Hello,

We sell phone accessories and small gadgets under our own brand, and we want to add a foldable camera quadcopter for first-time pilots. A contract manufacturer will build it, 100,000 a year. It will sell for about 79 US dollars, so the factory cost should stay below 24 dollars, packing and tooling aside.

Our customers will carry it in a coat pocket or a small bag. Folded, it must fit in 150 x 100 x 75 mm. In the air it may take up 330 mm in length and width, measured over the turning rotors. Ready to fly, it should weigh no more than 170 g.

We will print 12 minutes of flight on the box. The user must be able to change the battery without tools, and to charge it from any 5 V USB-C supply within three hours. At full power it should lift at least 1.5 times its own weight, so that a beginner can recover from a mistake.

The camera records in 1080p and must tilt from level to straight down during flight. The craft should hold its place indoors and notice obstacles on all four sides. It works with our 2.4 GHz handset and sends its picture to a phone over Wi-Fi.

It is for dry weather, up to 35 °C. Beginners crash, so it should survive a 1 m drop onto a wooden floor, and an upward push of 15 N on any one landing foot. Worn or broken rotor blades must be replaceable with a small screwdriver. We don't want any wires showing.

Please tell us where these wishes conflict.

Regards,
Product management

The designer's answer:

**What the brief adds up to**

I plan for 166 g, which is a weight of 1.63 N, or 41.5 g of lift per rotor in hover. The hardest loads come from the ground. A push of 15 N on one foot is nine times the weight. A 1 m drop that is stopped within about 10 mm means 100 g, so a 40 g battery pack pushes on its stops with 39 N.

**Rotors as large as the layout allows**

The ideal power for a given lift falls as the rotor grows. An 80 mm rotor would need 118.6/80 = 1.5 times the power of the 118.6 mm one that I choose. The 330 mm limit would allow 153 mm, but the front and rear motors stand 137 mm apart, so those discs would overlap. At 118.6 mm they pass with 19 mm between them.

Geared brushed motors are cheaper, but they add brush wear and a gear pair at each rotor. I take 1503 brushless outrunners, 4,500 rpm/V, driving the blades directly. Hover needs about 3.1 mN m at 7,900 rpm, against 4 mN m rated. At the 3 A limit the motor makes 3 x 60/(2π x 4,500) = 6.4 mN m, or about 5.9 after friction. Two small ball bearings carry each 1.5 mm shaft.

The two blades of each rotor swing on shoulder screws. Spin pulls them straight, and they fold back over the arm for the pocket. They are PA6, which takes knocks better than a brittle plastic.

**Two levels of folded arms**

Folded, the arms on one side must overlap in length. Side by side, with the motors where they are, an outer arm on each flank would add 2 x 8.2 = 16 mm to the 84 mm over the motor cups and use up the whole 100 mm limit. So they lie one above the other. The rear arms' undersides are at 5 mm above the floor and the front arms' at 31.3 mm. The rear blades reach about 28 mm, which leaves 3 mm under the front arms.

This has two costs. The front arms need long legs, and the user must fold the rear arms first.

**A cheap hinge that gives way**

With the cost limit in mind I avoid metal hinges with coil springs. Each arm turns on a standard 2 x 16 mm steel dowel, pressed into the lower shell and held in a socket of the upper one. The sockets are 2.2 mm, so that four dowels enter together although the two shells shrink differently.

A moulded acetal leaf presses into a notch at each end of the travel. It takes an estimated 0.08 N m to leave the notch, thirteen times the motor's peak torque. That equals 0.08/0.0765 = 1 N at a front motor, so a bump in the folding direction folds the arm before it can break.

The worst foot load acts 80 mm from a front hinge: 15 x 80 = 1,200 N mm. Over the 13.35 mm between the middles of the dowel's two seats this is 90 N. On 2 x 2.2 mm of socket it gives 20 MPa, and the rear arms' shorter lower seats reach 22 MPa. That is about half of what ABS bears before it yields.

Arms and covers are glass-filled nylon, PA6-GF30, for stiffness at 1 mm walls. Each arm is a channel that is open below and closed by a screwed cover. A closed tube would be stiff too, but a mould can't form it simply, nor could the wires be laid in.

**One cell, pulled out at the tail**

Two cells in series would halve the current, but they need balancing and a second pouch. One 3.7 V cell is cheaper.

The power for hovering grows with the weight to the power of 1.5. From an average of 17.6 W at 145 g it rises to 17.6 x (166/145)^1.5 = 21.6 W at 166 g. A cell of 23 x 55 mm with 950 mAh would save 10 g, but with 10 % held back it would last only 9.7 minutes. So I take one of 24 x 74 mm, equally thick, with 950 x (24 x 74)/(23 x 55) = 1,330 mAh. It holds 4.92 Wh, and 90 % of that lasts 4.43/21.6 = 0.205 h, or 12.3 minutes. The peak is 4 x 3 A for the motors and about 1 A for the rest. The blade connector is rated for 15 A.

The pack slides in from the tail, and its last 29 mm stand out as a grip. A grip needs only 10 mm; the rest is room for the cell. The 10 g that this adds move the centre of mass about 4 mm back, so the rear rotors lift about 6 % more and the front ones 6 % less. A sprung catch underneath holds it. The pack carries its own USB-C socket and a 0.5 A charger, so a spare can charge while the craft flies.

**A camera that fits under the nose**

A servo on the tilt axis would be simplest. But the head is 18.6 mm wide and a 2 g servo is 15 mm deep, 34 mm before any bracket. I put the servo behind the head and join them by a crank and link of equal throw, inside one cheek. The bracket is then 32.4 mm over its bosses.

The link acts on a lever of only 2.65 mm at both ends of the travel. Play of 0.1 mm in each of its two eyes would let the picture nod by 0.2/2.65 rad, about 4°. A torsion spring of 1.4 to 3.2 N mm keeps that play on one side. The servo is rated for 7 N mm.

**Shells, board and hidden wires**

At 100,000 a year every plastic piece is injection moulded. The body is ABS with 1.2 mm walls, split into two shells and a nose cover. ABS is cheap and shrinks little, which suits the long seams. Most pieces come from two mould halves with 0.6° of draft. The camera's case and bracket, the turret, the nose cover and the lower shell also need slides.

An ABS cradle forms the roof of the battery bay and carries the main board. All four motor drives sit on that one board, which saves separate controllers. Motor wires run through the arms and hollow knuckles to keyed plugs.

A bought video module in the belly brings Wi-Fi and a downward flow camera for holding position. The infrared obstacle sensor must see over the body, so it stands in a turret on the back and sets the height at 65 mm. The 2.4 GHz and Wi-Fi aerials are taped inside the lower shell.

**Assembly and service**

Arms, camera and pack are built up first. The dowels are pressed into the lower shell, followed by video module, camera, cradle, board and detent leaves. The arms drop onto their dowels, then the nose cover goes on and the leads are plugged in. The upper shell closes everything with four screws, and a fifth holds the nose cover. Blades and pack come last.

The user changes a blade with one screw. For repair, the dowels can be pushed out through holes from below.

**Check against the brief**

One change that this list calls for is not yet in the model: it lacks the cover over the camera's ribbon.

- Folded size: met, 148 x 87 x 65 mm with the blades laid back, against 150 x 100 x 75 mm. The pack's end sets the length and leaves 2 mm.
- Flying size: met, 295 x 256 mm over the rotor circles, against 330 mm.
- Mass: 166 g estimated, 4 g below the limit. The pieces make 162 g, wires and the boards' small parts about 4 g; to be weighed.
- Flight of 12 minutes: not shown yet. The sum gives 12.3 minutes with 10 % of the cell held back. That is little to spare, and the average power is an estimate; to be tested before the box is printed. If it falls short, the craft must lose weight. The larger cell costs more.
- Lift: about 79 g per rotor at the 3 A limit, so 316/166 = 1.9 times the weight, or 1.8 times when the rear motors reach their limit first. An estimate, to be tested.
- Charging: 1,330/500 = 2.7 h plus the final taper, for which 0.3 h is left; three hours to be tested. If the taper takes longer, the pack needs a stronger charger.
- Battery and blade changes: met. About 4 N of the thumb frees the pack's catch without tools, and each blade has one screw with a cross recess for a small screwdriver.
- Camera: tilt of 0 to 90° met. The camera gives 1080p, but the craft has no memory card, so recording at that size depends on the phone and the Wi-Fi link; to be tested. Should they fail, the video module must take a card.
- Position hold, obstacle sensing and radio links: provided, to be tested.
- 35 °C: to be tested. The main board carries all four motor drives, and its temperature is not calculated; that has to come first.
- 15 N on a foot: to be tested. The mean pressure in the dowels' seats is about half of yield; arms and legs are not calculated and still have to be.
- 1 m drop: to be tested, also onto the tail. There the pack lands first, with 27 mm of its soft cell outside the body behind a 1.1 mm wall, and the other 126 g of the craft push on the pack's stops with about 124 N. The test must show that the cell isn't crushed, since a damaged one can catch fire. The strength of the stops and the end wall must be worked out beforehand.
- No visible wires: missed in one place. The camera's flat ribbon crosses the open gap behind its head and can be seen from below. The motor and lamp wires run inside. Before release a thin flexible cover behind the head must hide the ribbon; its drag on the tilt spring and servo has to be tested, and whether it jams where the swinging head passes the bracket with about 0.5 mm to spare.
- Cost: not costed, so the 24 dollars stay open until all pieces and the assembly are priced. One cell, all motor drives on one board, standard dowels and moulded detents serve it.
- Where the wishes conflict: 12 minutes of flight ask for a large cell, against the mass, the folded length, the drop and the cost. The tilting camera's ribbon works against hidden wires.

The weakest point is hinge play. A 2.1 mm bore on a 2 mm dowel lets a front motor rock about 0.8 mm each way, and the loose upper socket adds to this. In flight, lift holds the arm to one side; on the ground the user will feel it.

design.py (build123d, millimetres) builds the pieces and their assembly, and ends with product, the parts list, where each made piece names the folder of its shop programs. Its other words: bodies: what moves as one, the first standing still; joins: how the copies of a body hold; joints: a tree, each at 0 in the pose drawn; stops: copies that meet at the end of a range; loops: pins that close a linkage; followers: pushed along until they touch; springs: their two ends; cables: drawn only; order: each copy with the way it comes from, and how far; show: about six seconds of the product at work; bends: pressed aside as the other moves; limbs: a latch, tab or flap that bends as part of its piece; yearly: how many are made in a year; spec: the ratings, loads, sizes and flows of such a product; drives: what moves each axis; balances: it walks, flies, swims or balances. Part 1 of 3:

FILE: design.py
"""Folding camera quadcopter: four hinged arms, four direct-drive rotors with swinging blades, a tilting camera and a slide-in battery."""
import functools
import math

from build123d import *


# The nose points to -y and +x is the craft's left. Body pieces share the craft's origin, on the floor under its middle.
WALL = 1.2  # shells
THIN, RIM = 1.0, 1.1  # arms' sides, cradle, battery and camera, and their free-standing sides
DRAFT = 0.6
SEAM = 0.05  # play at a stop or a closed seam
FIT = 0.1  # on each side of a moulding that another one locates
LEAD_IN = 0.3
TAP = {1.2: (0.95, 1.4, 2.5), 1.4: (1.1, 1.6, 2.9)}  # thread-forming screws: pilot, clearance hole, counterbore

# Body, level by level: z, nose y, nose half width, cheek x, cheek y, shoulder half width, flank y, half width of the waist at its front and its rear, tail y
CHIN = ((24.5, -34, 6, 12, -33, 15, -29, 14.5, 14.5, 46),
        (25.5, -40.5, 8, 17, -39.5, 19, -33, 17.8, 17.8, 49),
        (26.5, -46, 9, 21.5, -45, 23, -35, 19.4, 19.4, 50.7),
        (27.3, -49, 10, 24, -47.5, 25.6, -36, 19.9, 19.9, 51.5),
        (28.2, -52, 10, 25.7, -49.7, 27.8, -37, 20, 19.9, 51.4),
        (29.5, -55.5, 10.5, 26.4, -52.7, 29.1, -38, 20.05, 19.9, 51.3))
CROWN = ((31, -59, 11, 26.4, -55.3, 29.5, -38, 20.1, 19.9, 51.2),
         (33, -62.3, 11, 25.8, -57.3, 29.45, -38, 20.05, 19.8, 51),
         (36, -64.5, 11, 25.3, -58.5, 29.35, -38, 20, 19.7, 50.7),
         (40, -65.2, 11, 24.3, -59, 29.15, -38, 19.8, 19.5, 50.3),
         (42, -65.3, 13, 21, -60.5, 28.9, -38, 19, 18.7, 49.8),
         (44.5, -65, 14, 17.5, -61.5, 27.8, -37, 17.1, 16.8, 48.6),
         (46, -62, 12, 15, -57, 24, -35, 15.5, 15.2, 47),  # the back, from here up
         (48, -51, 8, 11.5, -47, 16, -33, 12.3, 12, 44),
         (49.5, -38, 4, 8, -35.5, 10, -30, 9.1, 8.8, 40.5))
BODY = CHIN + CROWN
HOOD = ((24, -55, 11, 26.6, -53, 29.7, -38, 20.3, 20.1, 51.6), *CROWN)  # the upper shell runs straight down into the ears
BACK_Z = BODY[-1][0]
SHOULDER_Y, WAIST_Y = -17.5, -3
# Rear ears, level by level: z, and how far the outer side and the ends stand in from the widest level
EARS = [(5.6, 1.3, 1.3), (6, 0.65, 0.65), (7.3, 0.2, 0.2), (16.3, 0, 0), (20, 0.15, 0.1), (22.3, 1.5, 0.2), (24.6, 4, 0.3), (26.6, 6.6, 0.45), (28, 8.6, 0.6)]
EAR_PLAN = [(8, 20.7), (19.6, 20.7), (31.2, 34.2), (30.5, 45.5), (22.5, 51.3), (12, 53.4)]
FLOOR_Z, BELLY_Z = EARS[0][0], 3.2
# Belly, hull and brow: their faces as (a point, the outward direction), and the radius of their edges
BELLY_FRONT, BELLY_RAKE = -33.7, 0.24
BELLY = [((0, 0, BELLY_Z), (0, 0, -1)), ((16.6, 0, BELLY_Z), (1, 0, -0.035)), ((0, BELLY_FRONT, BELLY_Z), (0, -1, -BELLY_RAKE)),
         ((0, 13.3, BELLY_Z), (0, 1, -0.05)), ((0, 0, 33), (0, 0, 1))], 3.3
HULL = [((0, 0, FLOOR_Z + 0.1), (0, 0, -1)), ((16.2, 0, FLOOR_Z), (1, 0, -0.035)), ((0, 2, 0), (0, -1, 0)), ((0, 27, 0), (0, 1, 0)), ((0, 0, 32), (0, 0, 1))], 2
RAMP = [((0, 0, BELLY_Z + 0.1), (0, 0, -1)), ((0, 11, BELLY_Z + 0.1), (0, 0.3, -1)), ((16, 0, FLOOR_Z), (1, 0, -0.035)),
        ((0, 2.5, 0), (0, -1, 0)), ((0, 25, 0), (0, 1, 0)), ((0, 0, 18), (0, 0, 1))], 3.2  # from the belly up to the tail's floor
BROW = [((0, -45, 25), (0, -0.1, -1)), ((16.6, -41, 25), (1, -0.41, -0.2)), ((16.6, -30, 25), (1, 0, -0.035)),
        ((0, -55.6, 26), (0, -1, -0.5)), ((0, -30, 0), (0, 1, 0)), ((0, 0, 35), (0, 0, 1))], 1.8
# Seams
SPLIT_Z, EAR_SPLIT_Z = 31, 16.3  # where the shells meet
SPLIT = [(-90, 33.5), (-54, 33.5), (-53, SPLIT_Z), (19.6, SPLIT_Z), (20.4, EAR_SPLIT_Z), (90, EAR_SPLIT_Z)]  # y, z
EAR_RIB = (15.5, 20.1, 22.4)  # inner x, outer x, rear y
NOSE_SEAM = [(45, -47.9), (26.3, -48), (23, -49), (18.7, -51.8), (13.5, -56.3), (10.5, -59)]  # x, y
NOSE_GAP, NOSE_TOP = 0.15, 41.3
GRILLE_HALF, GRILLE_TOP, GRILLE_CELL = 18.6, 44.2, (3.2, 1.05)
GRILLE_LINE = [(0, -64.9), (8, -64.5), (14, -63.1), (GRILLE_HALF - 0.15, -60.3)]
EYE, EYE_WAY, EYE_BOSS = (22.6, -58.3, 35), (0.64, -0.73, -0.24), (6.4, 10.4, 3, 4.4)  # across its face and its foot, its depth, and across its dish
LED_D, LED_FLANGE, LED_L, LED_PITCH, LED_LEADS = 3, 3.8, 5.2, 2.54, 2
EYE_SEAT = EYE[1] + LED_L - 1.2  # y of the lamp's flange
NOSE_SCREW = (0, -61.5, 37.4)  # under its head
CHEEK_SCREW = (23.1, -41.6, 29.6)
TAIL_SCREW = (23, 45.7, EAR_SPLIT_Z + WALL)
TONGUE_X, TONGUE_END, TONGUE_Z = (19.5, 25.8), -43.2, (31.6, 32.8)  # at each end of the nose cover, shut in between the shells
LIP_X, LIP_END, LIP_Z, GRILLE_TAB = 6, -57.4, (32.4, 34), (7.5, 10.5)  # where the nose cover rests on the lower shell, and the grille reaches behind it
BELLY_SCREW = (13, 6.7, 5.4)
# Belly details
VENTS, VENT_PITCH, VENT_W, VENT_Y = 6, 2.6, 1.3, (-29.3, 6)  # the bars are wide enough to fill
SIDE_VENT_X, SIDE_VENT_Y, SIDE_VENTS, SIDE_VENT_PITCH, SIDE_VENT = 11.3, -14.8, 4, 7.7, (1.1, 5.2)
EDGE_VENT_X, EDGE_VENT_Y, EDGE_VENT_L = (13.6, 15.4), (-18.2, -6), 6.4
REAR_VENTS, REAR_VENT_PITCH, REAR_VENT_W, REAR_VENT_Y = 7, 3.2, 1.8, (19.5, 41)  # the bars are wide enough to fill
VENT_FLOOR = 1.6  # so that a finger doesn't break the bars
FLOW_Y, FLOW_Z, FLOW_D, FLOW_BOSS = -18.6, 1.3, 6.4, (8.4, 10.4)
GRIP_Y = (7.3, 9.8)
FOOT_X, FOOT_Y, FOOT_W, FOOT_BLEND = 11.8, (43.3, 50.4), 2.3, 0.9
CARD_SLOT = (-5.5, 5.5, 27.3, 28.3)  # y and z
FIN_X, FIN = 15, [(27, 43), (41, 50), (43.5, 50), (45, 43)]  # tail fins, y and z

# Arms. Each is drawn as the left one, along +x from its hinge, with its underside at z = 0.
FRONT = dict(hinge=(23.5, -21, 31.3), open=-32, fold=118, length=76.5, offset=-2.8, height=10.6, screws=(24.3, 56.2), mark=17.3, cover_from=(4.5, 4.5), ribs=(25,), leaf_z=34.7,
             hub=0.3, pin_z=28.7)
REAR = dict(hinge=(25, 38.3, 5), open=29, fold=-113, length=72.5, offset=0, height=11, screws=(21.7, 53.9), mark=38, cover_from=(15.8, 9), ribs=(62,), leaf_z=9.4,
            hub=3.9, pin_z=6.3)
ARM_W, ARM_SPLIT, ARM_SCREW_Y, ARM_SCREW_Z = 8.2, 3.1, 2.05, 1.9
CUP_R, CUP_H, SEAT_Z, CUP_BLEND, LEG_BLEND = 9.6, 10.6, 8.3, 3, 0.6  # the bell runs 0.8 over the cup
# Each hub turns on a steel dowel that is pressed into the lower shell and stands in a socket of the upper one
KNUCKLE_R, HUB_D, HUB_L, POST_D, BOSS_D = 5.3, 4.7, 10.3, 3.6, 5.8
DOWEL_D, DOWEL_L, DOWEL_PRESS, HUB_PLAY, END_PLAY, KNOCK_OUT = 2, 16, 0.03, 0.1, 0.1, 1.5  # ISO 2338; the hole that it is pushed out by
SOCKET_PLAY = 2 * FIT  # of each dowel in the upper shell, so that all four go in however the two shells shrink
PLUG_WAY = (2.5, 4.6, 2.4)  # x and half width of the window by which a rear motor's plug passes its knuckle
STOP_PLATE, STOP_RIB = (21.2, 23.4, -13.5, -7.3), (13.5, 22.4, -8.3, -7.2)  # x and y of the stop that a hand squeezes a folded front arm against
ARM_ROOF, ROOT_L, WINDOW_PLAY = 1.5, 4.5, 0.3
FRONT_SEAT, REAR_SEAT = (arm["hinge"][2] + arm["hub"] - END_PLAY for arm in (FRONT, REAR))
FRONT_CAP, REAR_CAP = (seat + HUB_L + 2 * END_PLAY for seat in (FRONT_SEAT, REAR_SEAT))
FRONT_TOP, REAR_TOP = (arm["hinge"][2] + arm["height"] for arm in (FRONT, REAR))
FRONT_BORE, REAR_SILL = FRONT["pin_z"] - 0.8, REAR["hinge"][2] + ARM_SPLIT - WINDOW_PLAY
LEAF, LEAF_SPAN, LEAF_GAP, NOSE_R, NOTCH, PRELOAD = (1.2, 21.4, 6.6), 19, 0.4, 1.2, 0.5, 0.3  # detent: 5 N in its notch, 0.08 N m to leave it
LEAF_RAMP = 1.8  # at each end of its nose, so that the knuckle pushes it aside on its way in
LEG = ((4.2, 7.6, 9.2), (3.5, 5.6, 7.2))  # at the top and at the floor: distance out from the motor, thickness, width
STUB_LEG = ((4.3, 6.6, 9), (4.3, 5.8, 8.4))
WINDOW_X, WINDOW_L, WINDOW_H, WINDOW_FOOT, WINDOW_T = 41, 13, 4.8, 1.5, RIM + FIT
LAMP_AT, LAMP = (WINDOW_X, FRONT["offset"] - 0.4, THIN), (8, 2.6, 0.6)

# Motor: 1503 outrunner
BELL_D, BELL_WALL, BELL_Z, BELL_TOP, PAD_TOP = 17.8, 0.6, 3.1, 9.4, 9.8
STATOR_D, STATOR_Z, STACK, SLOTS, POLES = 15, 3.7, 3, 9, 12
BASE_D, BASE_T, TUBE_D, SHAFT_D = 14.6, 1.9, 5.2, 1.5
BEARING, BEARING_Z = (SHAFT_D, 4, 2), (0.8, 5.2)  # 681XZZ
MOTOR_HOLES = [(6 * math.cos(math.radians(78)), side * 6 * math.sin(math.radians(78))) for side in (1, -1)]  # M1.4 on a 12 circle
MOTOR_SCREW_Z, MOTOR_HEAD, COIL_R = SEAT_Z - 2.3, (2.5, 0.8), 5.2
# Blade, from its pivot outward: x, leading edge y and z, trailing edge y and z, thickness
BLADE = [(1.8, 2, 2.3, -2, 0.9, 1.5), (4.5, 3.5, 3.2, -3.6, 0.7, 1.4), (7, 4.8, 3.9, -5.5, 0.5, 1.3), (10, 5.5, 4.5, -6.8, 0.2, 1.2), (14, 5.7, 4.8, -7.8, 0, 1.1),
         (19, 5.8, 4.7, -8.5, -0.1, 1.1), (25, 5.6, 4.3, -8.7, 0.1, 1), (32, 5.1, 3.9, -8.3, 0.6, 1), (39, 4.4, 3.6, -7.4, 1.3, 0.9),
         (46, 3.5, 3.5, -5.8, 2.1, 0.8), (51.5, 2.5, 3.5, -3.6, 2.8, 0.7), (54.3, 1.7, 3.5, -2, 3.1, 0.6)]
BLADE_EDGE, BLADE_PIVOT, BLADE_EYE, BLADE_EYE_H = 0.5, 5, 6.2, 3
BLADE_SWING = (-124, 134)  # back to the other blade, and forward to the other screw
SHOULDER_D, SHOULDER_H, BLADE_THREAD, BLADE_HEAD = 2.2, 3.15, (1.6, 1.7), (4.8, 0.7)  # blade screw
# Rotors: arm, side, hand (1 turns anticlockwise seen from above), direction of the first blade, and how far the second stands swung ahead
ROTORS = {"front left": (FRONT, 1, 1, -118.5, 0), "front right": (FRONT, -1, -1, -59, 0), "rear left": (REAR, 1, -1, -65.5, 0), "rear right": (REAR, -1, 1, -122, 5)}

# Camera: the head and the bracket have their origin on the tilt axis
TILT = (0, -45, 17)
HEAD_W, HEAD_H, HEAD_R, HEAD_FRONT, HEAD_SPLIT, HEAD_BACK = 18.6, 13.5, 1.8, -12.5, 1.5, 3.5
FACE_RECESS, BEZEL_D, APERTURE, BARREL_D = (13.8, 9.8, 0.7), 9, 5.8, 6.8
FACE_INSIDE, GLASS_Y, GLASS_T, SENSOR_Y = HEAD_FRONT + FACE_RECESS[2] + THIN, HEAD_FRONT + 0.8, 0.5, -4.8
CHEEK_R, CHEEK_X, CHEEK_BOSS = 6.7, (9.55, 13.2), (8.4, 16.2)
TRUNNION_D, TRUNNION_X = 3.2, 14.6
CRANK_R, PIN_D, LINK_L, LINK_X = 3.75, 1.6, 15.3, (9.6, 11.9)  # parallel crank and link
PIN = (-CRANK_R * math.sqrt(0.5), -CRANK_R * math.sqrt(0.5))  # y, z with the camera level
TILT_PLAY = 0.1  # in the link's eyes and on the trunnions
# A torsion spring on the right trunnion lifts the head with 1.4 N mm when level and 3.2 when it looks down, and so keeps all play on one side
SPRING_WIRE, SPRING_R, SPRING_PITCH, SPRING_COILS, SPRING_FREE, SPRING_X, SPRING_LEGS = 0.3, 2.1, 0.35, 5, 75, -11.8, (6.3, 4.2)
SPRING_STUD = (5.2, SPRING_R + (SPRING_WIRE + PIN_D) / 2)
SPRING_WRAP = 360 * SPRING_COILS + 135 - math.degrees(math.acos(SPRING_STUD[1] / CRANK_R))  # from the stud round to the head's pin
SERVO, SERVO_AXIS, SERVO_X, SPLINE = (15, 16, 8.2), 4.1, -12.1, (2.9, 5.4, 8.4)  # 2 g servo
CRANK_FACE = LINK_X[0] - 0.15
BRACKET_END, BRACKET_SCREW = 28.4, (9.4, 4.2)
VIDEO_SCREWS, VIDEO_Z, VIDEO_T, VIDEO_SIZE = [(9.3, -14.8), (9.3, 1.6)], TILT[2] - CHEEK_R - 0.8, 0.8, (11.3, -25, 3.8)
SERVO_Y, RIBBON_Y = (LINK_L - SERVO_AXIS, LINK_L - SERVO_AXIS + SERVO[1]), -9.5
LUG_Y, LUG_T = VIDEO_SCREWS[0][1] - TILT[1], 1.3

# Battery, cradle and boards, all
PACK_HALF, PACK_Y, PACK_Z, PACK_PLAY = 13.6, (-10, 82.4), (12, 24), 0.25  # its last 29 stand out of the tail, to be gripped and to hold the long cell
PACK_RAMP, FLARE, GRIP_RIBS, GRIP_PITCH = (3, 0.8), 0.55, 3, 2.5  # lead-ins on its nose and at the bay's mouth
PACK_GATE_X, PACK_GATE_W = -5.5, 2  # the gates of case and lid lie on its nose, between the plug and the cradle's stop
CELL, CELL_BOARD, CELL_Y = (24, 74, 9), (18, 2, 6), 4.7  # the pouch has 0.4 free at each side and 0.9 on top, and its protection board 2 in front
PACK_BOARD, PACK_BOARD_Y, PACK_BOARD_Z, USB_MOUTH = (24.4, 11.8, 1), -2.9, 18.7, 9.2
CONTACT_X, CONTACT_Z, CONTACT, SOCKET = 2.5, 21.3, (0.5, 4.5, 2), (9, 5.4, 3.1)
CATCH_W, CATCH_T, CATCH_ROOT, CATCH_PAD, CATCH_BARB, CATCH_PEG = 12.8, (2.4, 1.8), (15.5, 21), (44.6, 53), 42.6, (3.5, 18.2)
CATCH_RAMP, CATCH_PLAY = (39, 42.4), 0.55  # y of the barb's lead-in; its room before the sill, since it swings toward the tail as it lifts
SILL_Y, SILL_Z, CATCH_BITE = CATCH_BARB + CATCH_PLAY, FLOOR_Z + WALL + 1.4, 1.2  # 4 N on the pad frees it
CATCH_UNDER = SILL_Z + 0.25
LEDGE_X, LEDGE_Y = FOOT_X + 0.4, (24.5, 44)
KEY_Y, KEY_TOP = (-12.6, 16), 17  # ribs on the lower shell's sides that key the cradle against a crash
CRADLE_Y, DECK_Z, RAIL_Z = (-16.3, 50), PACK_Z[1] + PACK_PLAY, PACK_Z[0] - 0.1
BOARD, BOARD_Y, BOARD_Z, BOARD_HOLES = (30, 54, 1), 10.5, 27.8, (24, 48)
PLUG_Y, PLUG, PLUG_HOLE, BOARD_R, PACK_BOARD_R = -12.3, (9, 3.6), 1.7, 2, 1
BUTTON_Y, BUTTON_D, SWITCH, SWITCH_TRAVEL = 16, 7, (4.2, 3.2, 1.6, 2.5), 0.2
BUTTON_FLOAT, BUTTON_PROUD, BUTTON_STEM = 0.4, 0.7, (5, 2.6)  # over its flange, so that the roof never holds the switch down; over the back; across its foot
TAB_Z, TAB_W, TAB_T, TAB_ROOT, TAB_SCREW = 43.8, 1.6, RIM, 12.3, (4.4, 14.5)  # the button's two spring tabs, whose root and screws lie so far behind it
LIGHT_Y, LIGHT = 30, (2.6, 11)
TURRET_Y, TURRET_BASE, TURRET_CAP, HEIGHT, TURRET_EYE_Z, TURRET_EYE_D, TURRET_SCREW = -2, (15.5, 21), (12, 15), 65, (55.8, 60.4), 3.2, (3.2, 5.2)
SENSOR_HOLE = 6  # in the roof under the turret; the obstacle sensor's plug passes it
LID_Z, PACK_BOARD_TOP, BOARD_TOP = PACK_Z[1] - THIN, PACK_BOARD_Z + PACK_BOARD[2], BOARD_Z + BOARD[2]
SWITCH_Z = BOARD_TOP + SWITCH[3]
BOARD_SCREWS = [(side * BOARD_HOLES[0] / 2, BOARD_Y + end * BOARD_HOLES[1] / 2) for side in (1, -1) for end in (1, -1)]
CELL_PADS, AERIAL_PAD = {"plus": (-3, -1.3), "minus": (3, -1.3), "thermistor": (-5.9, 0.1)}, (-13.4, 12.2)
# Wire-to-board connectors to the sizes of Molex Pico-EZmate: poles, place on the main board, and the turn of their wires from -y
POLE_PITCH, HEADER, PLUG_H, WIRE_Z = 1.2, (3, 4.5, 1.4), 1.55, 0.95
HEADERS = {"front left motor": (3, 11.7, -6.5, 0), "front right motor": (3, -11.7, -6.5, 0), "rear left motor": (3, 11.4, 28.3, 90),
           "rear right motor": (3, -11.4, 28.3, -90), "servo": (3, 0, -6.5, 0),
           "front left lamp": (2, 5.85, -6.5, 0), "front right lamp": (2, -5.85, -6.5, 0), "left eye": (2, 11.7, 1.5, 0), "right eye": (2, -11.7, 1.5, 0),
           "video": (4, 4.2, 1.5, 0), "obstacle sensor": (4, -4.2, 1.5, 0)}


# ---------------------------------------------------------------- building blocks

def lean(height, draft=DRAFT):
    return abs(height) * math.tan(math.radians(draft))


def box(x0, x1, y0, y1, z0, z1):
    return Solid.make_box(abs(x1 - x0), abs(y1 - y0), abs(z1 - z0), Plane((min(x0, x1), min(y0, y1), min(z0, z1))))


def rod(start, end, d, d_end=None):
    """A cylinder or cone between two points."""
    way = Vector(end) - Vector(start)
    plane = Plane(start, z_dir=way)
    return Solid.make_cone(d / 2, d_end / 2, way.length, plane) if d_end and abs(d_end - d) > 1e-6 else Solid.make_cylinder(d / 2, way.length, plane)


def peg(x, y, root, tip, d, draft=DRAFT):
    """A drafted boss or core pin along z, d across at its tip."""
    return rod((x, y, root), (x, y, tip), d + 2 * lean(tip - root, draft), d)


def spigot(x, y, root, tip, d):
    """A peg with a lead-in at its tip."""
    post = peg(x, y, root, tip, d)
    return post.chamfer(LEAD_IN, None, post.edges().group_by(Axis.Z)[-1 if tip > root else 0])


def socket(x, y, mouth, end, d):
    """A straight hole for a dowel, with a lead-in."""
    return peg(x, y, mouth, end, d, 0) + rod((x, y, mouth), (x, y, mouth + math.copysign(LEAD_IN, end - mouth)), d + 2 * LEAD_IN, d)


def pilot(x, y, mouth, end, size):
    """The drafted hole that a thread-forming screw of this size bites into."""
    return peg(x, y, mouth, end, TAP[size][0] - lean(end - mouth))


def rib(x0, x1, y0, y1, root, tip, r=0, draft=DRAFT):
    """A drafted rib or pocket along z, with these sizes at its tip."""
    levels = []
    for z, grow in ((root, lean(tip - root, draft)), (tip, 0)):
        face = Face.make_rect(abs(x1 - x0) + 2 * grow, abs(y1 - y0) + 2 * grow, Plane(((x0 + x1) / 2, (y0 + y1) / 2, z)))
        levels.append((face.fillet_2d(r + grow, face.vertices()) if r else face).outer_wire())
    return Solid.make_loft(levels, ruled=True)


def prism(points, way):
    return Solid.extrude(Face(Wire.make_polygon(points)), Vector(way))


def tongue(x0, x1, root, tip, z0, z1):
    """A drafted rib along y, with these sizes at its tip."""
    return rib(x0, x1, -z1, -z0, root, tip).rotate(Axis.X, -90)


def across(profile, x0, x1):
    """A side profile (y, z) drawn out from x0 to x1."""
    return prism([(x0, y, z) for y, z in profile], (x1 - x0, 0, 0))


def drafted(face, way, draft=DRAFT):
    """A flat face drawn out along way, narrowing by the draft."""
    face = face if face.normal_at().dot(Vector(way)) > 0 else -face
    return Solid.extrude_taper(face, Vector(way), draft)


def pair(*shapes):
    """The shapes, and their mirror images on the right side."""
    return [*shapes, *(shape.mirror(Plane.YZ) for shape in shapes)]


def united(first, *others):
    for other in others:
        first = first.fuse(other)
    return first


def common(a, b):
    return Compound((a & b).solids())


def polar(r, angle, centre=(0, 0)):
    return centre[0] + r * math.cos(math.radians(angle)), centre[1] + r * math.sin(math.radians(angle))


def evened(rows, count):
    """Rows at even steps, on curves that pass through the given ones and never overshoot them."""
    steps = [math.hypot(b[0] - a[0], 0.4 * max(abs(v - u) for u, v in zip(a[1:], b[1:]))) for a, b in zip(rows, rows[1:])]
    rates = [[(v - u) / h for u, v in zip(a, b)] for a, b, h in zip(rows, rows[1:], steps)]
    slopes = [rates[0], *([2 * p * q / (p + q) if p * q > 0 else 0 for p, q in zip(a, b)] for a, b in zip(rates, rates[1:])), rates[-1]]
    out = []
    for i in range(count):
        s, k = i * sum(steps) / (count - 1), 0
        while k < len(steps) - 1 and s > steps[k]:
            s, k = s - steps[k], k + 1
        t, h = s / steps[k], steps[k]
        out.append([(1 + 2 * t) * (1 - t) ** 2 * a + t * (1 - t) ** 2 * h * p + t * t * (3 - 2 * t) * b + t * t * (t - 1) * h * q
                    for a, b, p, q in zip(rows[k], rows[k + 1], slopes[k], slopes[k + 1])])
    return out


def level(corners, blends):
    """One level of a shell, from the corners of its left half. Between two corners the curves meet a blend's length before the second,
    or, where the blend is a pair of lengths, leave a straight between them."""
    spans = []
    for a, b, blend in zip(corners, corners[1:], blends):
        way, length = (b - a).normalized(), (b - a).length
        spans.append([a + way * min(blend[0], 0.6 * length), b - way * min(blend[1], 0.3 * length)] if isinstance(blend, tuple) else [b - way * min(blend, 0.5 * length)] * 2)
    starts = [Vector(0, corners[0].Y, corners[0].Z), *(span[1] for span in spans)]
    ends = [*(span[0] for span in spans), Vector(0, corners[-1].Y, corners[-1].Z)]
    curves = []
    for k, corner in enumerate(corners):
        curves.append([starts[k], corner, ends[k]])
        if k < len(spans) and isinstance(blends[k], tuple):
            curves.append(spans[k])
    curves += [[Vector(-p.X, p.Y, p.Z) for p in curve[::-1]] for curve in curves[::-1]]
    return Wire([Edge.make_bezier(*curve) for curve in curves])


def lofted(levels, blends, inset):
    """A smooth body through levels, or the room that lies inset under its skin."""
    wires = []
    for k, corners in enumerate(levels):
        below, above = levels[max(k - 1, 0)], levels[min(k + 1, len(levels) - 1)]
        ring, moved = [corners[0] - Vector(1, 0), *corners, corners[-1] - Vector(1, 0)], []
        for i, p in enumerate(corners):
            along = (p - ring[i]).normalized() + (ring[i + 2] - p).normalized()
            out = along.cross(above[i] - below[i]).normalized()
            moved.append(p - Vector(out.X * 2 / along.length, out.Y * 2 / along.length, out.Z) * inset)
        if k in (0, len(levels) - 1):
            moved = [Vector(p.X, p.Y, corners[0].Z + (inset if k == 0 else -inset)) for p in moved]
        elif min(p.Z for p in moved) < levels[0][0].Z + 1.1 * inset:
            continue  # this level would lie in the floor
        wires.append(level(moved, blends))
    return Solid.make_loft(wires)


def faceted(faces, r, inset):
    """A body between flat faces, alike left and right, with every edge rounded by r; or the room inset under its skin."""
    core = box(-100, 100, -100, 100, -100, 100)
    for at, way in faces:
        for side in (1, -1) if way[0] else (1,):
            out = Vector(side * way[0], way[1], way[2]).normalized()
            core = core.split(Plane(Vector(side * at[0], at[1], at[2]) - out * r, z_dir=out), Keep.BOTTOM)
    return core.offset_3d([], r - inset, kind=Kind.ARC)


# ---------------------------------------------------------------- body

@functools.cache
def body_skin(inset, rows=BODY):
    levels = []
    for z, nose, brow, cheek_x, cheek_y, half, flank, waist, hip, tail in evened(rows, 36):
        plan = (brow, nose), (cheek_x, cheek_y), (half, flank), (half, SHOULDER_Y), (waist, WAIST_Y), (hip, tail - 8), (hip - 5, tail)
        levels.append([Vector(x, y, z) for x, y in plan])
    return lofted(levels, [10, 10, (9, 2.5), (2.5, 3), (3, 2.5), (2.5, 2.5)], inset)


@functools.cache
def ear_skin(inset):
    levels = []
    for z, side, end in evened(EARS, 24):
        moves = (0, end), (-0.5 * end, end), (-side, 1.4 * end - 1.1 * side), (-side, -side / 2), (-0.6 * side, -end), (0, -end)
        levels.append([Vector(x + dx, y + dy, z) for (x, y), (dx, dy) in zip(EAR_PLAN, moves)])
    return lofted(levels, [(1, 1.6), (1.6, 2.5), (2.5, 3), 10, 10], inset)


def below_split(rise=0):
    return across([(y, z + rise) for y, z in SPLIT] + [(SPLIT[-1][0], -30), (SPLIT[0][0], -30)], -60, 60)


def nose_zone(grow=0):
    """What the nose cover takes of the body."""
    seam = [(x, y + grow) for x, y in NOSE_SEAM]
    line = Edge.make_spline([(x, y, 15) for x, y in seam[1:]], tangents=[(-1, -0.05, 0), (-1, -0.2, 0)])
    half = Wire([line, *Wire.make_polygon([(*seam[-1], 15), (0, seam[-1][1], 15), (0, -90, 15), (seam[0][0], -90, 15), (*seam[0], 15), (*seam[1], 15)], close=False).edges()])
    return united(*pair(Solid.extrude(Face(half), (0, 0, NOSE_TOP + min(grow, SEAM) - 15)))).clean()


@functools.cache
def lower_body(inset):
    """The lower shell's solid form, a little past its rim."""
    keel = united(faceted(*BELLY, inset), faceted(*BROW, inset), faceted(*HULL, inset), faceted(*RAMP, inset))
    return united(keel, common(ear_skin(inset), box(-40, 40, 0, 60, 0, EAR_SPLIT_Z + 2 + inset)), common(body_skin(inset), box(-40, 40, -70, 22 + inset, 20, 38 + inset)))


def arm_way(arm, root, tip):
    """The window that a left arm sweeps in the shell. Its two edges are the arm's stops."""
    way, edges = math.copysign(1, arm["fold"]), []
    for turn, side in ((arm["open"], -way), (arm["open"] + arm["fold"], way)):
        foot = polar(arm["offset"] + side * (ARM_W / 2 + SEAM), turn + 90, arm["hinge"])
        edges.append([foot, polar(30, turn, foot)])
    corners = [*edges[0], polar(40, arm["open"] + arm["fold"] / 2, arm["hinge"]), *edges[1][::-1], polar(4, arm["open"] + arm["fold"] / 2 + 180, arm["hinge"])]
    return drafted(Face(Wire.make_polygon([(x, y, tip) for x, y in corners])), (0, 0, root - tip), -DRAFT)


def leaf_x(arm):
    return arm["hinge"][0] - KNUCKLE_R - LEAF_GAP - LEAF[0] / 2


def leaf_seats(arm):
    """Two slotted posts; the ends of a detent leaf bear on the backs of their slots"""
    x, y, top = leaf_x(arm), arm["hinge"][1], arm["leaf_z"] + LEAF[2]
    return [rib(x - 1.9, x + 2.1, y + way * LEAF_SPAN / 2, y + way * (LEAF[1] / 2 + end), BELLY_Z, top, 0.4)
            - rib(x - LEAF[0] / 2, x + LEAF[0] / 2 + 2 * FIT, y, y + way * (LEAF[1] / 2 + 0.15), top + 1, arm["leaf_z"])
            for way, end in ((1, 4 if arm is REAR else 1.5), (-1, 1.5))]  # the rearmost runs into the tail's wall


def cradle_keys(play, root):
    return pair(*(rib(PACK_HALF + 0.4 - 20 * play, 16.4, y - WALL / 2 - play, y + WALL / 2 + play, root, KEY_TOP, draft=1) for y in KEY_Y))


def tail_foot():
    """The left one, blended into a patch of the floor."""
    with BuildPart() as foot:
        for z, grow in ((0, 0), (FLOOR_Z + SEAM, 0.32)):
            with BuildSketch(Plane.XY.offset(z)), Locations((FOOT_X, sum(FOOT_Y) / 2 - 3 * grow)):
                RectangleRounded(FOOT_W + 2 * grow, FOOT_Y[1] - FOOT_Y[0] + 8 * grow, 0.6)
        loft(ruled=True)
        add(rib(FOOT_X - 2.7, FOOT_X + 2.7, FOOT_Y[0] - 3.8, FOOT_Y[1] + 1.4, FLOOR_Z + 0.6, FLOOR_Z + SEAM, 1.8))
        fillet(foot.faces().filter_by(Plane.XY).sort_by(Axis.Z)[1].inner_wires()[0].edges(), FOOT_BLEND)
    return foot.part


def camera_window():
    return box(-CHEEK_X[1] - 0.1, CHEEK_X[1] + 0.1, TILT[1], BELLY_FRONT + 2, TILT[2] - CHEEK_R - 0.1, TILT[2] + CHEEK_R + 0.1)


def battery_window(root, tip):
    return rib(-PACK_HALF - PACK_PLAY, PACK_HALF + PACK_PLAY, 45, 80, root, tip)


def catch_window():
    return rib(-CATCH_W / 2 - 0.3, CATCH_W / 2 + 0.3, CATCH_PAD[0] - 0.3, 60, RAIL_Z + 1, FLOOR_Z - 1, 2.5)


def belly_vents():
    """Every slot through the lower shell's floor."""
    with BuildSketch(Plane.XY.offset(BELLY_Z - 1)) as slots:
        with Locations((0, sum(VENT_Y) / 2)), GridLocations(VENT_PITCH, 1, VENTS, 1):
            RectangleRounded(VENT_W, VENT_Y[1] - VENT_Y[0], 0.5)
        with Locations((0, FLOW_Y)):
            Circle(FLOW_BOSS[1] / 2 + 0.3, mode=Mode.SUBTRACT)
            Rectangle(VENTS * VENT_PITCH, 1.4, mode=Mode.SUBTRACT)
            Rectangle((VENTS - 2) * VENT_PITCH, FLOW_BOSS[1], align=(Align.CENTER, Align.CENTER), mode=Mode.SUBTRACT)
        with Locations((0, SIDE_VENT_Y)), GridLocations(2 * SIDE_VENT_X, SIDE_VENT_PITCH, 2, SIDE_VENTS):
            RectangleRounded(*SIDE_VENT, 0.5)
        with Locations(*[(side * sum(EDGE_VENT_X) / 2, y) for side in (1, -1) for y in EDGE_VENT_Y]):
            RectangleRounded(EDGE_VENT_X[1] - EDGE_VENT_X[0], EDGE_VENT_L, 0.3)
    with BuildSketch(Plane.XY.offset(BELLY_Z - 1)) as rear:
        with Locations((0, sum(REAR_VENT_Y) / 2)):
            RectangleRounded((REAR_VENTS - 1) * REAR_VENT_PITCH + REAR_VENT_W, REAR_VENT_Y[1] - REAR_VENT_Y[0], 3)
            with GridLocations(REAR_VENT_PITCH, 1, REAR_VENTS - 1, 1):
                Rectangle(REAR_VENT_PITCH - REAR_VENT_W, 30, mode=Mode.SUBTRACT)
    return [Solid.extrude(face, (0, 0, 5.5)) for face in (*slots.sketch.faces(), *rear.sketch.faces())]


@functools.cache
def make_lower_shell():
    (fx, fy, _), (rx, ry, _), (cx, cy, cz), (bx, by, bz), (tx, ty, _) = FRONT["hinge"], REAR["hinge"], CHEEK_SCREW, BELLY_SCREW, TAIL_SCREW
    with BuildPart() as shell:
        add(lower_body(0))
        add(lower_body(WALL), mode=Mode.SUBTRACT)
        add(below_split(), mode=Mode.INTERSECT)
        add(nose_zone(NOSE_GAP), mode=Mode.SUBTRACT)
        # windows for the rear arms, the camera, the battery and its catch, and a card slot with nothing behind it
        add(pair(arm_way(REAR, EAR_SPLIT_Z + 1, REAR_SILL)), mode=Mode.SUBTRACT)
        add(camera_window(), mode=Mode.SUBTRACT)
        add(battery_window(EAR_SPLIT_Z + 1, RAIL_Z), mode=Mode.SUBTRACT)
        add(catch_window(), mode=Mode.SUBTRACT)
        add(box(-26, -17, *CARD_SLOT), mode=Mode.SUBTRACT)
        # inside: screw bosses and hinge seats with their ribs, detent seats, battery rails, and the ledges and keys for the cradle
        inside = [peg(fx, fy, 24, FRONT_SEAT, BOSS_D) + rib(fx - 7, fx + 7, fy - WALL / 2, fy + WALL / 2, 24, SPLIT_Z - 0.3), peg(rx, ry, 4, REAR_SEAT, BOSS_D),
                  peg(cx, cy, 24, TONGUE_Z[1], BOSS_D) + rib(cx - WALL / 2, cx + WALL / 2, cy - 5.6, cy, 24, TONGUE_Z[0]), peg(bx, by, 2, bz + WALL, 4.6),
                  united(peg(tx, ty, 4, EAR_SPLIT_Z, 3.2), rib(tx, tx + 6, ty, ty + WALL, 4, EAR_SPLIT_Z - 0.3),
                         rib(tx - WALL / 2, tx + WALL / 2, ty, ty + 6, 4, EAR_SPLIT_Z - 0.3)),
                  *leaf_seats(FRONT), *leaf_seats(REAR), *(peg(x, y, 2, VIDEO_Z, 3.1) for x, y in VIDEO_SCREWS),
                  rib(FOOT_X, FOOT_X + WALL, 15, 54, 4, RAIL_Z),
                  *(rib(LEDGE_X, 16.2, y - WALL / 2, y + WALL / 2, 2, RAIL_Z - THIN) for y in LEDGE_Y)]
        add(common(Compound([*pair(*inside), *cradle_keys(0, 2)]), lower_body(WALL / 2) + box(-21, 21, -34, -8, 30, 42)))
        add(rib(-4, 4, SILL_Y, SILL_Y + WALL, FLOOR_Z + 0.6, SILL_Z))  # sill for the catch
        add([rib(-EDGE_VENT_X[0] - 0.8, EDGE_VENT_X[0] + 0.8, VENT_Y[0] - 1, VENT_Y[1] + 1, BELLY_Z + THIN, BELLY_Z + VENT_FLOOR),
             rib(-FOOT_X + 0.6, FOOT_X - 0.6, REAR_VENT_Y[0] - 1, REAR_VENT_Y[1] + 0.2, FLOOR_Z + THIN, FLOOR_Z + VENT_FLOOR)])
        # outside: tail feet, the boss round the flow camera, and two grip ribs
        add(pair(tail_foot()))
        add(rod((0, FLOW_Y, BELLY_Z), (0, FLOW_Y, FLOW_Z), FLOW_BOSS[1], FLOW_BOSS[0]))
        add([rib(-3.6, 3.6, y - 0.45, y + 0.45, BELLY_Z + 0.5, BELLY_Z - 0.8, 0.3, 5) for y in GRIP_Y])
        add(belly_vents(), mode=Mode.SUBTRACT)
        add(peg(0, FLOW_Y, BELLY_Z + 2, FLOW_Z - 0.5, FLOW_D), mode=Mode.SUBTRACT)
        # holes for the screws and the hinges' dowels
        add(pair(peg(bx, by, 0, bz, TAP[1.2][2]), peg(fx, fy, 22, FRONT_BORE, TAP[1.4][2]), peg(cx, cy, 22, cz, TAP[1.4][2])), mode=Mode.SUBTRACT)
        add(pair(socket(cx, cy, TONGUE_Z[1], cz + WALL, POST_D + 0.15),
                 *(socket(*arm["hinge"][:2], seat, arm["pin_z"], DOWEL_D - DOWEL_PRESS) for arm, seat in ((FRONT, FRONT_SEAT), (REAR, REAR_SEAT)))), mode=Mode.SUBTRACT)
        add(pair(*(peg(*arm["hinge"][:2], arm["pin_z"] - 2, arm["pin_z"] + 1, KNOCK_OUT, 0) for arm in (FRONT, REAR)),
                 peg(cx, cy, cz - 1, cz + 2, TAP[1.4][1], 0), peg(bx, by, bz - 1, bz + 2, TAP[1.2][1], 0),
                 pilot(tx, ty, EAR_SPLIT_Z, EAR_SPLIT_Z - 6.5, 1.4), *(pilot(x, y, VIDEO_Z, BELLY_Z + 0.9, 1.4) for x, y in VIDEO_SCREWS)), mode=Mode.SUBTRACT)
    return shell.part


def grille_window():
    return rib(-GRILLE_HALF, GRILLE_HALF, -80, -54, NOSE_TOP - 2, GRILLE_TOP)


@functools.cache
def make_upper_shell():
    (fx, fy, _), (rx, ry, _), (cx, cy, cz), (nx, ny, nz) = FRONT["hinge"], REAR["hinge"], CHEEK_SCREW, NOSE_SCREW
    (inner, outer, rear), (tx, ty, tz), roof = EAR_RIB, TAIL_SCREW, BACK_Z - WALL
    with BuildPart() as shell:
        add([body_skin(0, HOOD), ear_skin(0)])
        add(pair(common(across(FIN, 0, 30), rib(FIN_X - 0.7, FIN_X + 0.7, 20, 55, 40, 51, draft=3))))
        add(body_skin(WALL, HOOD), mode=Mode.SUBTRACT)
        add(ear_skin(WALL), mode=Mode.SUBTRACT)
        add(rib(-inner, inner, 15, 30, 10, 30), mode=Mode.SUBTRACT)
        add(pair(prism([(inner + 0.3, 19, 15), (outer + 0.2, 19, 15), (outer - 0.15, 19, 29), (inner + 0.05, 19, 29)], (0, 2.6, 0))))  # strip between the ear and the hull
        add(pair(common(rib(inner - 0.05, 22, 19, rear + 0.4, 50, 25), body_skin(WALL / 2, HOOD))))  # the ear's front wall runs up to the roof
        add(below_split(), mode=Mode.SUBTRACT)
        add(nose_zone(NOSE_GAP), mode=Mode.SUBTRACT)
        add(grille_window(), mode=Mode.SUBTRACT)
        add(pair(arm_way(FRONT, SPLIT_Z - 1, FRONT_TOP + WINDOW_PLAY)), mode=Mode.SUBTRACT)
        add(battery_window(EAR_SPLIT_Z - 1, DECK_Z), mode=Mode.SUBTRACT)
        # inside: screw bosses, hinge bosses, the fingers over the detents and the nose cover's tongues, and the button's guide and bosses
        cheek_post = united(spigot(cx, cy, 50, cz + WALL, POST_D), rib(cx - RIM / 2, cx + RIM / 2, cy - 5.4, cy, 50, TONGUE_Z[1] + SEAM),
                            rib(cx, cx + 8, cy - RIM / 2, cy + RIM / 2, 50, TONGUE_Z[1] + 0.3))
        inside = pair(peg(fx, fy, 50, FRONT_CAP, BOSS_D - 0.4), cheek_post, peg(leaf_x(FRONT) - 0.4, fy, 50, FRONT["leaf_z"] + LEAF[2] + 0.15, 1.7),
                      peg(TAB_SCREW[0], BUTTON_Y + TAB_SCREW[1], 50, TAB_Z + TAB_T, 3.1))
        inside += [peg(nx, ny, 50, nz + WALL, 3.2), peg(0, BUTTON_Y, 50, TAB_Z + TAB_T + BUTTON_FLOAT, BUTTON_D + 2.3)]
        inside += pair(rib(*STOP_RIB, 50, SPLIT_Z + 1) + rib(*STOP_PLATE, 50, SPLIT_Z + 1) - arm_way(FRONT, SPLIT_Z - 1, FRONT_TOP + WINDOW_PLAY))
        add(common(Compound(inside), body_skin(WALL / 2, HOOD)))
        hinge_boss = united(peg(rx, ry, 28, REAR_CAP, BOSS_D - 0.8), rib(leaf_x(REAR) + 1, rx, ry - RIM / 2, ry + RIM / 2, 28, REAR_CAP + 0.3),
                            rib(leaf_x(REAR) + 0.25, rx - HUB_D / 2 - 0.8, ry - WALL / 2 - FIT, ry + WALL / 2 + FIT, 28, REAR_TOP + 0.15))
        add(common(Compound(pair(hinge_boss, peg(tx, ty, 28, EAR_SPLIT_Z, 5))), ear_skin(WALL / 2)))
        # holes for the dowels, the screws, the button, the top light and the turret
        add(pair(*(socket(*arm["hinge"][:2], cap, arm["pin_z"] + DOWEL_L + 0.2, DOWEL_D + SOCKET_PLAY) for arm, cap in ((FRONT, FRONT_CAP), (REAR, REAR_CAP))),
                 peg(tx, ty, 30, tz, TAP[1.4][2])), mode=Mode.SUBTRACT)
        add([*pair(peg(tx, ty, tz + 1, tz - 2, TAP[1.4][1], 0), pilot(cx, cy, cz + WALL, cz + 7.6, 1.4),
                   pilot(TAB_SCREW[0], BUTTON_Y + TAB_SCREW[1], TAB_Z + TAB_T, roof + 0.2, 1.4)),
             pilot(nx, ny, nz + WALL, nz + 5.7, 1.2), peg(0, BUTTON_Y, TAB_Z, BACK_Z + 1, BUTTON_D + 0.3),
             rib(-LIGHT[0] / 2 - FIT, LIGHT[0] / 2 + FIT, LIGHT_Y - LIGHT[1] / 2 - FIT, LIGHT_Y + LIGHT[1] / 2 + FIT, roof - 1, BACK_Z + 1, 1.2, 0),
             peg(0, TURRET_Y, roof - 1, BACK_Z + 1, SENSOR_HOLE, 0),
             *(peg(way * TURRET_SCREW[0], TURRET_Y + way * TURRET_SCREW[1], roof - 1, BACK_Z + 1, TAP[1.4][1], 0) for way in (1, -1))], mode=Mode.SUBTRACT)
    return shell.part


def nose_body(inset):
    """The body's nose with the two low bosses of the eyes."""
    (face, foot, depth, _), way = EYE_BOSS, Vector(EYE_WAY).normalized()
    boss = Solid.make_loft([Wire.make_circle(d / 2, Plane(Vector(EYE) - way * deep + Vector(-0.05, 0.1, -0.15) * deep, z_dir=way)) for d, deep in ((face, 0), (foot, depth))],
                           ruled=True)
    boss = boss.fillet(0.8, boss.faces().sort_by(Axis(EYE, way))[-1].edges())
    front = common(body_skin(inset), box(-40, 40, -70, -44 + inset, 20, 43 + inset))
    return front if inset else united(front, *pair(boss))


@functools.cache
def make_nose_cover():
    (nx, ny, nz), way = NOSE_SCREW, Vector(EYE_WAY).normalized()
    with BuildPart() as nose:
        add(nose_body(0))
        add(nose_body(WALL), mode=Mode.SUBTRACT)
        # lamp holders and the screw's boss
        boss = tongue(-2.4, 2.4, ny - 6, ny + 2.3, 28, nz + WALL - lean(2.3))
        add(common(Compound([boss, *pair(rod((EYE[0], EYE[1] - 5, EYE[2]), (EYE[0], EYE_SEAT, EYE[2]), LED_D + 2.2, LED_D + 2))]), nose_body(WALL / 2)))
        add(nose_zone(), mode=Mode.INTERSECT)
        # a tongue at each end, whose hollow tip meets the cheek screw's boss, and two lips that rest on the lower shell
        end = united(tongue(TONGUE_X[1] - 1, 30, -62, NOSE_SEAM[1][1] - 0.4, TONGUE_Z[0] + 0.05, TONGUE_Z[1] - 0.05), tongue(*TONGUE_X, -62, TONGUE_END, *TONGUE_Z))
        end -= peg(*CHEEK_SCREW[:2], 24, 40, BOSS_D + 2 * FIT, 0)
        add(common(Compound(pair(end, tongue(LIP_X - RIM / 2, LIP_X + RIM / 2, -66, LIP_END, *LIP_Z))), body_skin(WALL / 2)))
        add(pair(rod((EYE[0], EYE[1] - 2, EYE[2]), (EYE[0], EYE_SEAT, EYE[2]), LED_D + 0.05, LED_D + 0.2)), mode=Mode.SUBTRACT)
        add(pair(rod(Vector(EYE) + way * 0.2, Vector(EYE) - way, EYE_BOSS[3] + 0.5, EYE_BOSS[3] - 2.5)), mode=Mode.SUBTRACT)
        add(pair(rod((EYE[0], EYE_SEAT, EYE[2]), (EYE[0], EYE_SEAT + 1.2, EYE[2]), LED_FLANGE + 0.2)), mode=Mode.SUBTRACT)
        add(peg(nx, ny, 25, nz, TAP[1.2][2]), mode=Mode.SUBTRACT)
        add(peg(nx, ny, nz - 1, nz + 2, TAP[1.2][1], 0), mode=Mode.SUBTRACT)
    return nose.part


def grille_band(back, depth, z0, z1):
    """The grille's curve, set back and drawn out to a depth."""
    points = [(-x, y + back, z0) for x, y in GRILLE_LINE[:0:-1]] + [(x, y + back, z0) for x, y in GRILLE_LINE]
    return Solid.extrude(Face.extrude(Edge.make_spline(points), (0, depth, 0)), (0, 0, z1 - z0))

@functools.cache
def make_grille():
    (w, h), middle = GRILLE_CELL, (NOSE_TOP + GRILLE_TOP) / 2 - SEAM
    cell = [(-w / 2, 0), (-w / 2 + 0.6, h / 2), (w / 2 - 0.6, h / 2), (w / 2, 0), (w / 2 - 0.6, -h / 2), (-w / 2 + 0.6, -h / 2)]
    with BuildPart() as grille:
        add(grille_band(0, 0.45, NOSE_TOP, GRILLE_TOP - 2 * SEAM))
        with BuildSketch(Plane.XZ.offset(70)):
            for count, z in ((10, middle - 0.65), (9, middle + 0.65)):
                with Locations((0, z)), GridLocations(w + 0.4, 1, count, 1):
                    Polygon(*cell[::-1])
        extrude(amount=-15, mode=Mode.SUBTRACT)
        add(grille_band(0.45, 1.2, NOSE_TOP, GRILLE_TOP - 2 * SEAM))  # the cells are blind
        add(pair(common(grille_band(1, 1, NOSE_TOP - 1.5, NOSE_TOP + 1.5), box(*GRILLE_TAB, -70, -50, 30, 50))))  # tabs behind the nose cover's edge
    return grille.part


@functools.cache
def make_turret():
    """Hood over the obstacle sensor"""
    top = HEIGHT - BACK_Z
    with BuildPart() as turret:
        add(turret_body(0))
        add(turret_body(THIN), mode=Mode.SUBTRACT)
        add(common(Compound([peg(way * TURRET_SCREW[0], way * TURRET_SCREW[1], top, 0, 2.9) for way in (1, -1)]), turret_body(THIN / 2)))
        add([pilot(way * TURRET_SCREW[0], way * TURRET_SCREW[1], 0, 6, 1.4) for way in (1, -1)], mode=Mode.SUBTRACT)
        add([eye for k in range(4) for eye in turret_eyes(90 * k, 12)], mode=Mode.SUBTRACT)
    return turret.part


def turret_eyes(turn, reach):
    """The two holes that look one way: the emitter's, and the receiver's over it."""
    return [rod((*polar(3.5, turn), z - BACK_Z), (*polar(reach, turn), z - BACK_Z), TURRET_EYE_D) for z in TURRET_EYE_Z]


def turret_body(inset):
    top = HEIGHT - BACK_Z
    with BuildPart() as body:
        for z, (w, length) in ((0, TURRET_BASE), (top, TURRET_CAP)):
            with BuildSketch(Plane.XY.offset(z)):
                RectangleRounded(w - 2 * inset, length - 2 * inset, 4 - inset)
        loft(ruled=True)
        if inset:
            split(bisect_by=Plane.XY.offset(top - inset), keep=Keep.BOTTOM)
        fillet(body.edges().group_by(Axis.Z)[-1], 2 - inset)
    return body.part


def make_obstacle_sensor():
    """Bought: a column with an infrared emitter and a receiver on each of its four sides, each up to its own hole in the turret"""
    low, high = (z - BACK_Z for z in TURRET_EYE_Z)
    with BuildPart() as sensor:
        Box(9.6, 6.6, 1, align=(Align.CENTER, Align.CENTER, Align.MIN))
        Box(5, 5, high + 2, align=(Align.CENTER, Align.CENTER, Align.MIN))
        add([rod((0, 0, eye), (*polar(reaches[k % 2], 90 * k), eye), 2) for eye, reaches in ((low, (5.6, 7.8)), (high, (5, 6.9))) for k in range(4)])
    return sensor.part


def make_power_button():
    """A cap on two spring tabs that are screwed under the roof, with a cross-shaped stem wider than the switch. Its origin lies on the switch"""
    top, under, (x, y) = BACK_Z + BUTTON_PROUD - SWITCH_Z, TAB_Z - SWITCH_Z, TAB_SCREW
    with BuildPart() as button:
        add(peg(0, 0, under + TAB_T, top, BUTTON_D - 0.1))
        fillet(button.edges().group_by(Axis.Z)[-1], 0.4)
        with BuildSketch(Plane.XY.offset(under)):
            Circle(x + TAB_W / 2 + 0.2)
            with GridLocations(2 * x, 1, 2, 1):
                Rectangle(TAB_W, y, align=(Align.CENTER, Align.MIN))
            with Locations((x, y), (-x, y)):
                Circle(TAP[1.4][1] / 2 + WALL)
                Circle(TAP[1.4][1] / 2, mode=Mode.SUBTRACT)
        extrude(amount=TAB_T)
        add(peg(0, 0, under, top - WALL, BUTTON_D - 2.2), mode=Mode.SUBTRACT)
        add([rib(-w / 2, w / 2, -deep / 2, deep / 2, top - WALL, 0) for w, deep in ((BUTTON_STEM[0], RIM), (RIM, BUTTON_STEM[1]))])
    return button.part


def make_top_light():
    """Light guide from the board's lamp to the back, with its origin under the roof"""
    w, length = LIGHT
    with BuildPart() as light:
        add(rib(-w / 2, w / 2, -length / 2, length / 2, 0, WALL, 1.15, 0))
        add(rib(-w / 2 - 1, w / 2 + 1, -length / 2 - 1, length / 2 + 1, 0, -THIN, 2))
        add(rib(-0.7, 0.7, -1.5, 1.5, -THIN, BOARD_Z + 4 - (BACK_Z - WALL), 0.4))
    return light.part


# ---------------------------------------------------------------- arms

def beam_plan(arm, inset):
    """The arm's plan at its split, from the knuckle into the motor's cup."""
    ahead, behind = arm["offset"] - ARM_W / 2 + inset, arm["offset"] + ARM_W / 2 - inset
    root, end = max(ahead, 0.4 + inset - KNUCKLE_R), arm["length"] - 4
    return [(inset, root), *([(ROOT_L + inset / 4, ahead)] if root > ahead else []), (end, ahead), (end, behind), (inset, behind)]


def beam(arm, inset, bottom=ARM_SPLIT):
    """The arm's beam, drafted upward from its split, or the channel inside it."""
    with BuildPart() as bar:
        add(drafted(Face(Wire.make_polygon([(x, y, bottom) for x, y in beam_plan(arm, inset)])), (0, 0, arm["height"] - (ARM_ROOF if inset else 0) - bottom)))
        if not inset:
            fillet([edge for edge in bar.edges().group_by(Axis.Z)[-1] if edge.length > 20], 1.2)
    return bar.part


def notch_angles(arm):
    """Where the detent's nose meets the knuckle, open and folded."""
    return [180 - arm["open"], 180 - arm["open"] - arm["fold"]]


def arm_screws(arm):
    return [(x, arm["offset"] + way * ARM_SCREW_Y) for x in arm["screws"] for way in (1, -1)]


def motor_screws(arm):
    return [(arm["length"] + x, arm["offset"] + y) for x, y in MOTOR_HOLES]


def window_notch(arm):
    side = arm["offset"] - ARM_W / 2
    return box(WINDOW_X - WINDOW_L / 2 - FIT, WINDOW_X + WINDOW_L / 2 + FIT, side - 1, side + WINDOW_FOOT + FIT, -1, WINDOW_H + FIT)


def arm_hollows(arm):
    """The wire channel and the room under the motor's seat"""
    return [beam(arm, THIN), peg(arm["length"], arm["offset"], ARM_SPLIT, SEAT_Z - WALL, 2 * (CUP_R - THIN) - 0.2)]


def knuckle_hollow(arm):
    ring, (x0, x1, half) = peg(0, 0, ARM_SPLIT, arm["height"], 2 * (KNUCKLE_R - THIN) - 0.1), PLUG_WAY
    return ring if arm is FRONT else ring + rib(x0, x1, -half, half, ARM_SPLIT, arm["height"], 0.3)


def motor_cup(arm):
    return peg(arm["length"], arm["offset"], ARM_SPLIT, CUP_H, 2 * CUP_R - 0.6, 2.25)


def cup_blend(arm):
    """Where a rear arm's sides run into its cup."""
    x, y = arm["length"] - CUP_R, arm["offset"]
    with BuildPart() as blend:
        add([beam(arm, 0), motor_cup(arm)])
        add(box(x - 4, x + 5, y - CUP_R, y + CUP_R, 0, arm["height"] - 1.3), mode=Mode.INTERSECT)
        fillet([edge for edge in blend.edges() if abs(edge.center().X - x - 1) < 0.5 and edge.bounding_box().size.Z > 5], CUP_BLEND)
    return blend.part


@functools.cache
def left_arm(front):
    arm = FRONT if front else REAR
    cx, cy, top, hub = arm["length"], arm["offset"], arm["height"], arm["hub"]
    with BuildPart() as part:
        add([beam(arm, 0), motor_cup(arm), peg(0, 0, ARM_SPLIT, top, 2 * KNUCKLE_R - 0.1)])
        if not front:
            add(cup_blend(arm))
            add(peg(cx, cy, top + 1, CUP_H, BELL_D + 1.4), mode=Mode.SUBTRACT)  # the beam stays as clear of the bell as the cup
        add([*arm_hollows(arm), peg(cx, cy, CUP_H, SEAT_Z, 2 * (CUP_R - THIN) - 0.7)], mode=Mode.SUBTRACT)
        add(knuckle_hollow(arm), mode=Mode.SUBTRACT)
        # hub and spokes of the knuckle, and the two notches of the detent
        add(peg(0, 0, top, hub, HUB_D - 2 * lean(top - hub)))
        add([rib(HUB_D / 2 - 0.9, KNUCKLE_R - 0.5, -w / 2, w / 2, top, ARM_SPLIT).rotate(Axis.Z, turn)
             for turns, w in ((notch_angles(arm), 2.6), (arm["ribs"], THIN)) for turn in turns])
        if not front:  # a rear hub stands higher, over its seat
            add(peg(0, 0, top, hub + HUB_L, HUB_D - 0.15))
            add(peg(0, 0, ARM_SPLIT - 1, hub, BOSS_D + 0.6), mode=Mode.SUBTRACT)
        add(socket(0, 0, hub, hub + HUB_L, DOWEL_D + HUB_PLAY), mode=Mode.SUBTRACT)
        add([peg(*polar(KNUCKLE_R - NOTCH + NOSE_R + 0.1, turn), top, ARM_SPLIT, 2 * NOSE_R + 0.15) for turn in notch_angles(arm)], mode=Mode.SUBTRACT)
        # bosses for the cover's screws, and the motor's holes
        add([peg(x, y, top - THIN, ARM_SPLIT, 2.9) for x, y in arm_screws(arm)])
        add([pilot(x, y, ARM_SPLIT, ARM_SPLIT + 4.6, 1.2) for x, y in arm_screws(arm)], mode=Mode.SUBTRACT)
        add([peg(x, y, SEAT_Z - 2, SEAT_Z + 1, TAP[1.4][1], 0) for x, y in motor_screws(arm)], mode=Mode.SUBTRACT)
        add(peg(cx, cy, SEAT_Z - 2, SEAT_Z + 1, TUBE_D + 0.1, 0), mode=Mode.SUBTRACT)
        if front:
            add(window_notch(arm), mode=Mode.SUBTRACT)
    return part.part


def leg_body(arm, inset, top, bottom):
    """The leg or stub between two heights: flat toward the hinge, round outside."""
    upper, lower = LEG if arm is FRONT else STUB_LEG
    with BuildPart() as leg:
        for z in (top, bottom):
            out, thick, wide = (a + (b - a) * -z / arm["hinge"][2] for a, b in zip(upper, lower))
            with BuildSketch(Plane.XY.offset(z)) as plan:
                x0, x1, half = -thick / 2 + inset, thick / 2 - inset, wide / 2 - inset
                with BuildLine(Location((arm["length"] + out, arm["offset"]))):
                    Polyline((x1 - 0.2 * half, half), (x0, half), (x0, -half), (x1 - 0.2 * half, -half))
                    ThreePointArc((x1 - 0.2 * half, -half), (x1, 0), (x1 - 0.2 * half, half))
                make_face()
                fillet(plan.vertices(), 1.4 - inset)
        loft(ruled=True)
    return leg.part


def cover_plan(arm, inset):
    with BuildSketch(Plane.XY.offset(ARM_SPLIT)) as plan:
        (x0, x1), y0, y1 = arm["cover_from"], arm["offset"] - ARM_W / 2 + inset, arm["offset"] + ARM_W / 2 - inset
        end = inset * (math.hypot(ARM_W, x0 - x1) / ARM_W)
        slant = inset * (x0 - x1) / ARM_W
        Polygon((x0 + end - slant, y0), (arm["length"], y0), (arm["length"], y1), (x1 + end + slant, y1), align=None)
        if x0 > x1 and not inset:
            chamfer(plan.vertices().sort_by(Axis.X)[0], 1.3)
        with Locations((arm["length"], arm["offset"])):
            Circle(CUP_R - inset)
        if arm is REAR:
            fillet([corner for corner in plan.vertices() if arm["length"] - CUP_R < corner.X < arm["length"]], CUP_BLEND + inset)
    return plan.sketch.face()


def cover_hollows(arm):
    """The tray and the inside of the leg"""
    return [drafted(cover_plan(arm, RIM), (0, 0, THIN - ARM_SPLIT)), leg_body(arm, THIN, THIN, 2.4 - arm["hinge"][2])]


def cover_counterbores(arm):
    return [*(peg(x, y, -1, ARM_SCREW_Z, TAP[1.2][2]) for x, y in arm_screws(arm)), *(peg(x, y, -1, MOTOR_SCREW_Z, MOTOR_HEAD[0] + 0.2) for x, y in motor_screws(arm))]


def cover_notches(arm):
    """For the window, and the vent in the cup."""
    x, y = arm["length"] + CUP_R, arm["offset"]
    return [window_notch(arm), rib(x - 1.3, x + 0.5, y - 1.4, y + 1.4, ARM_SPLIT, ARM_SPLIT - 1.4, draft=3)]
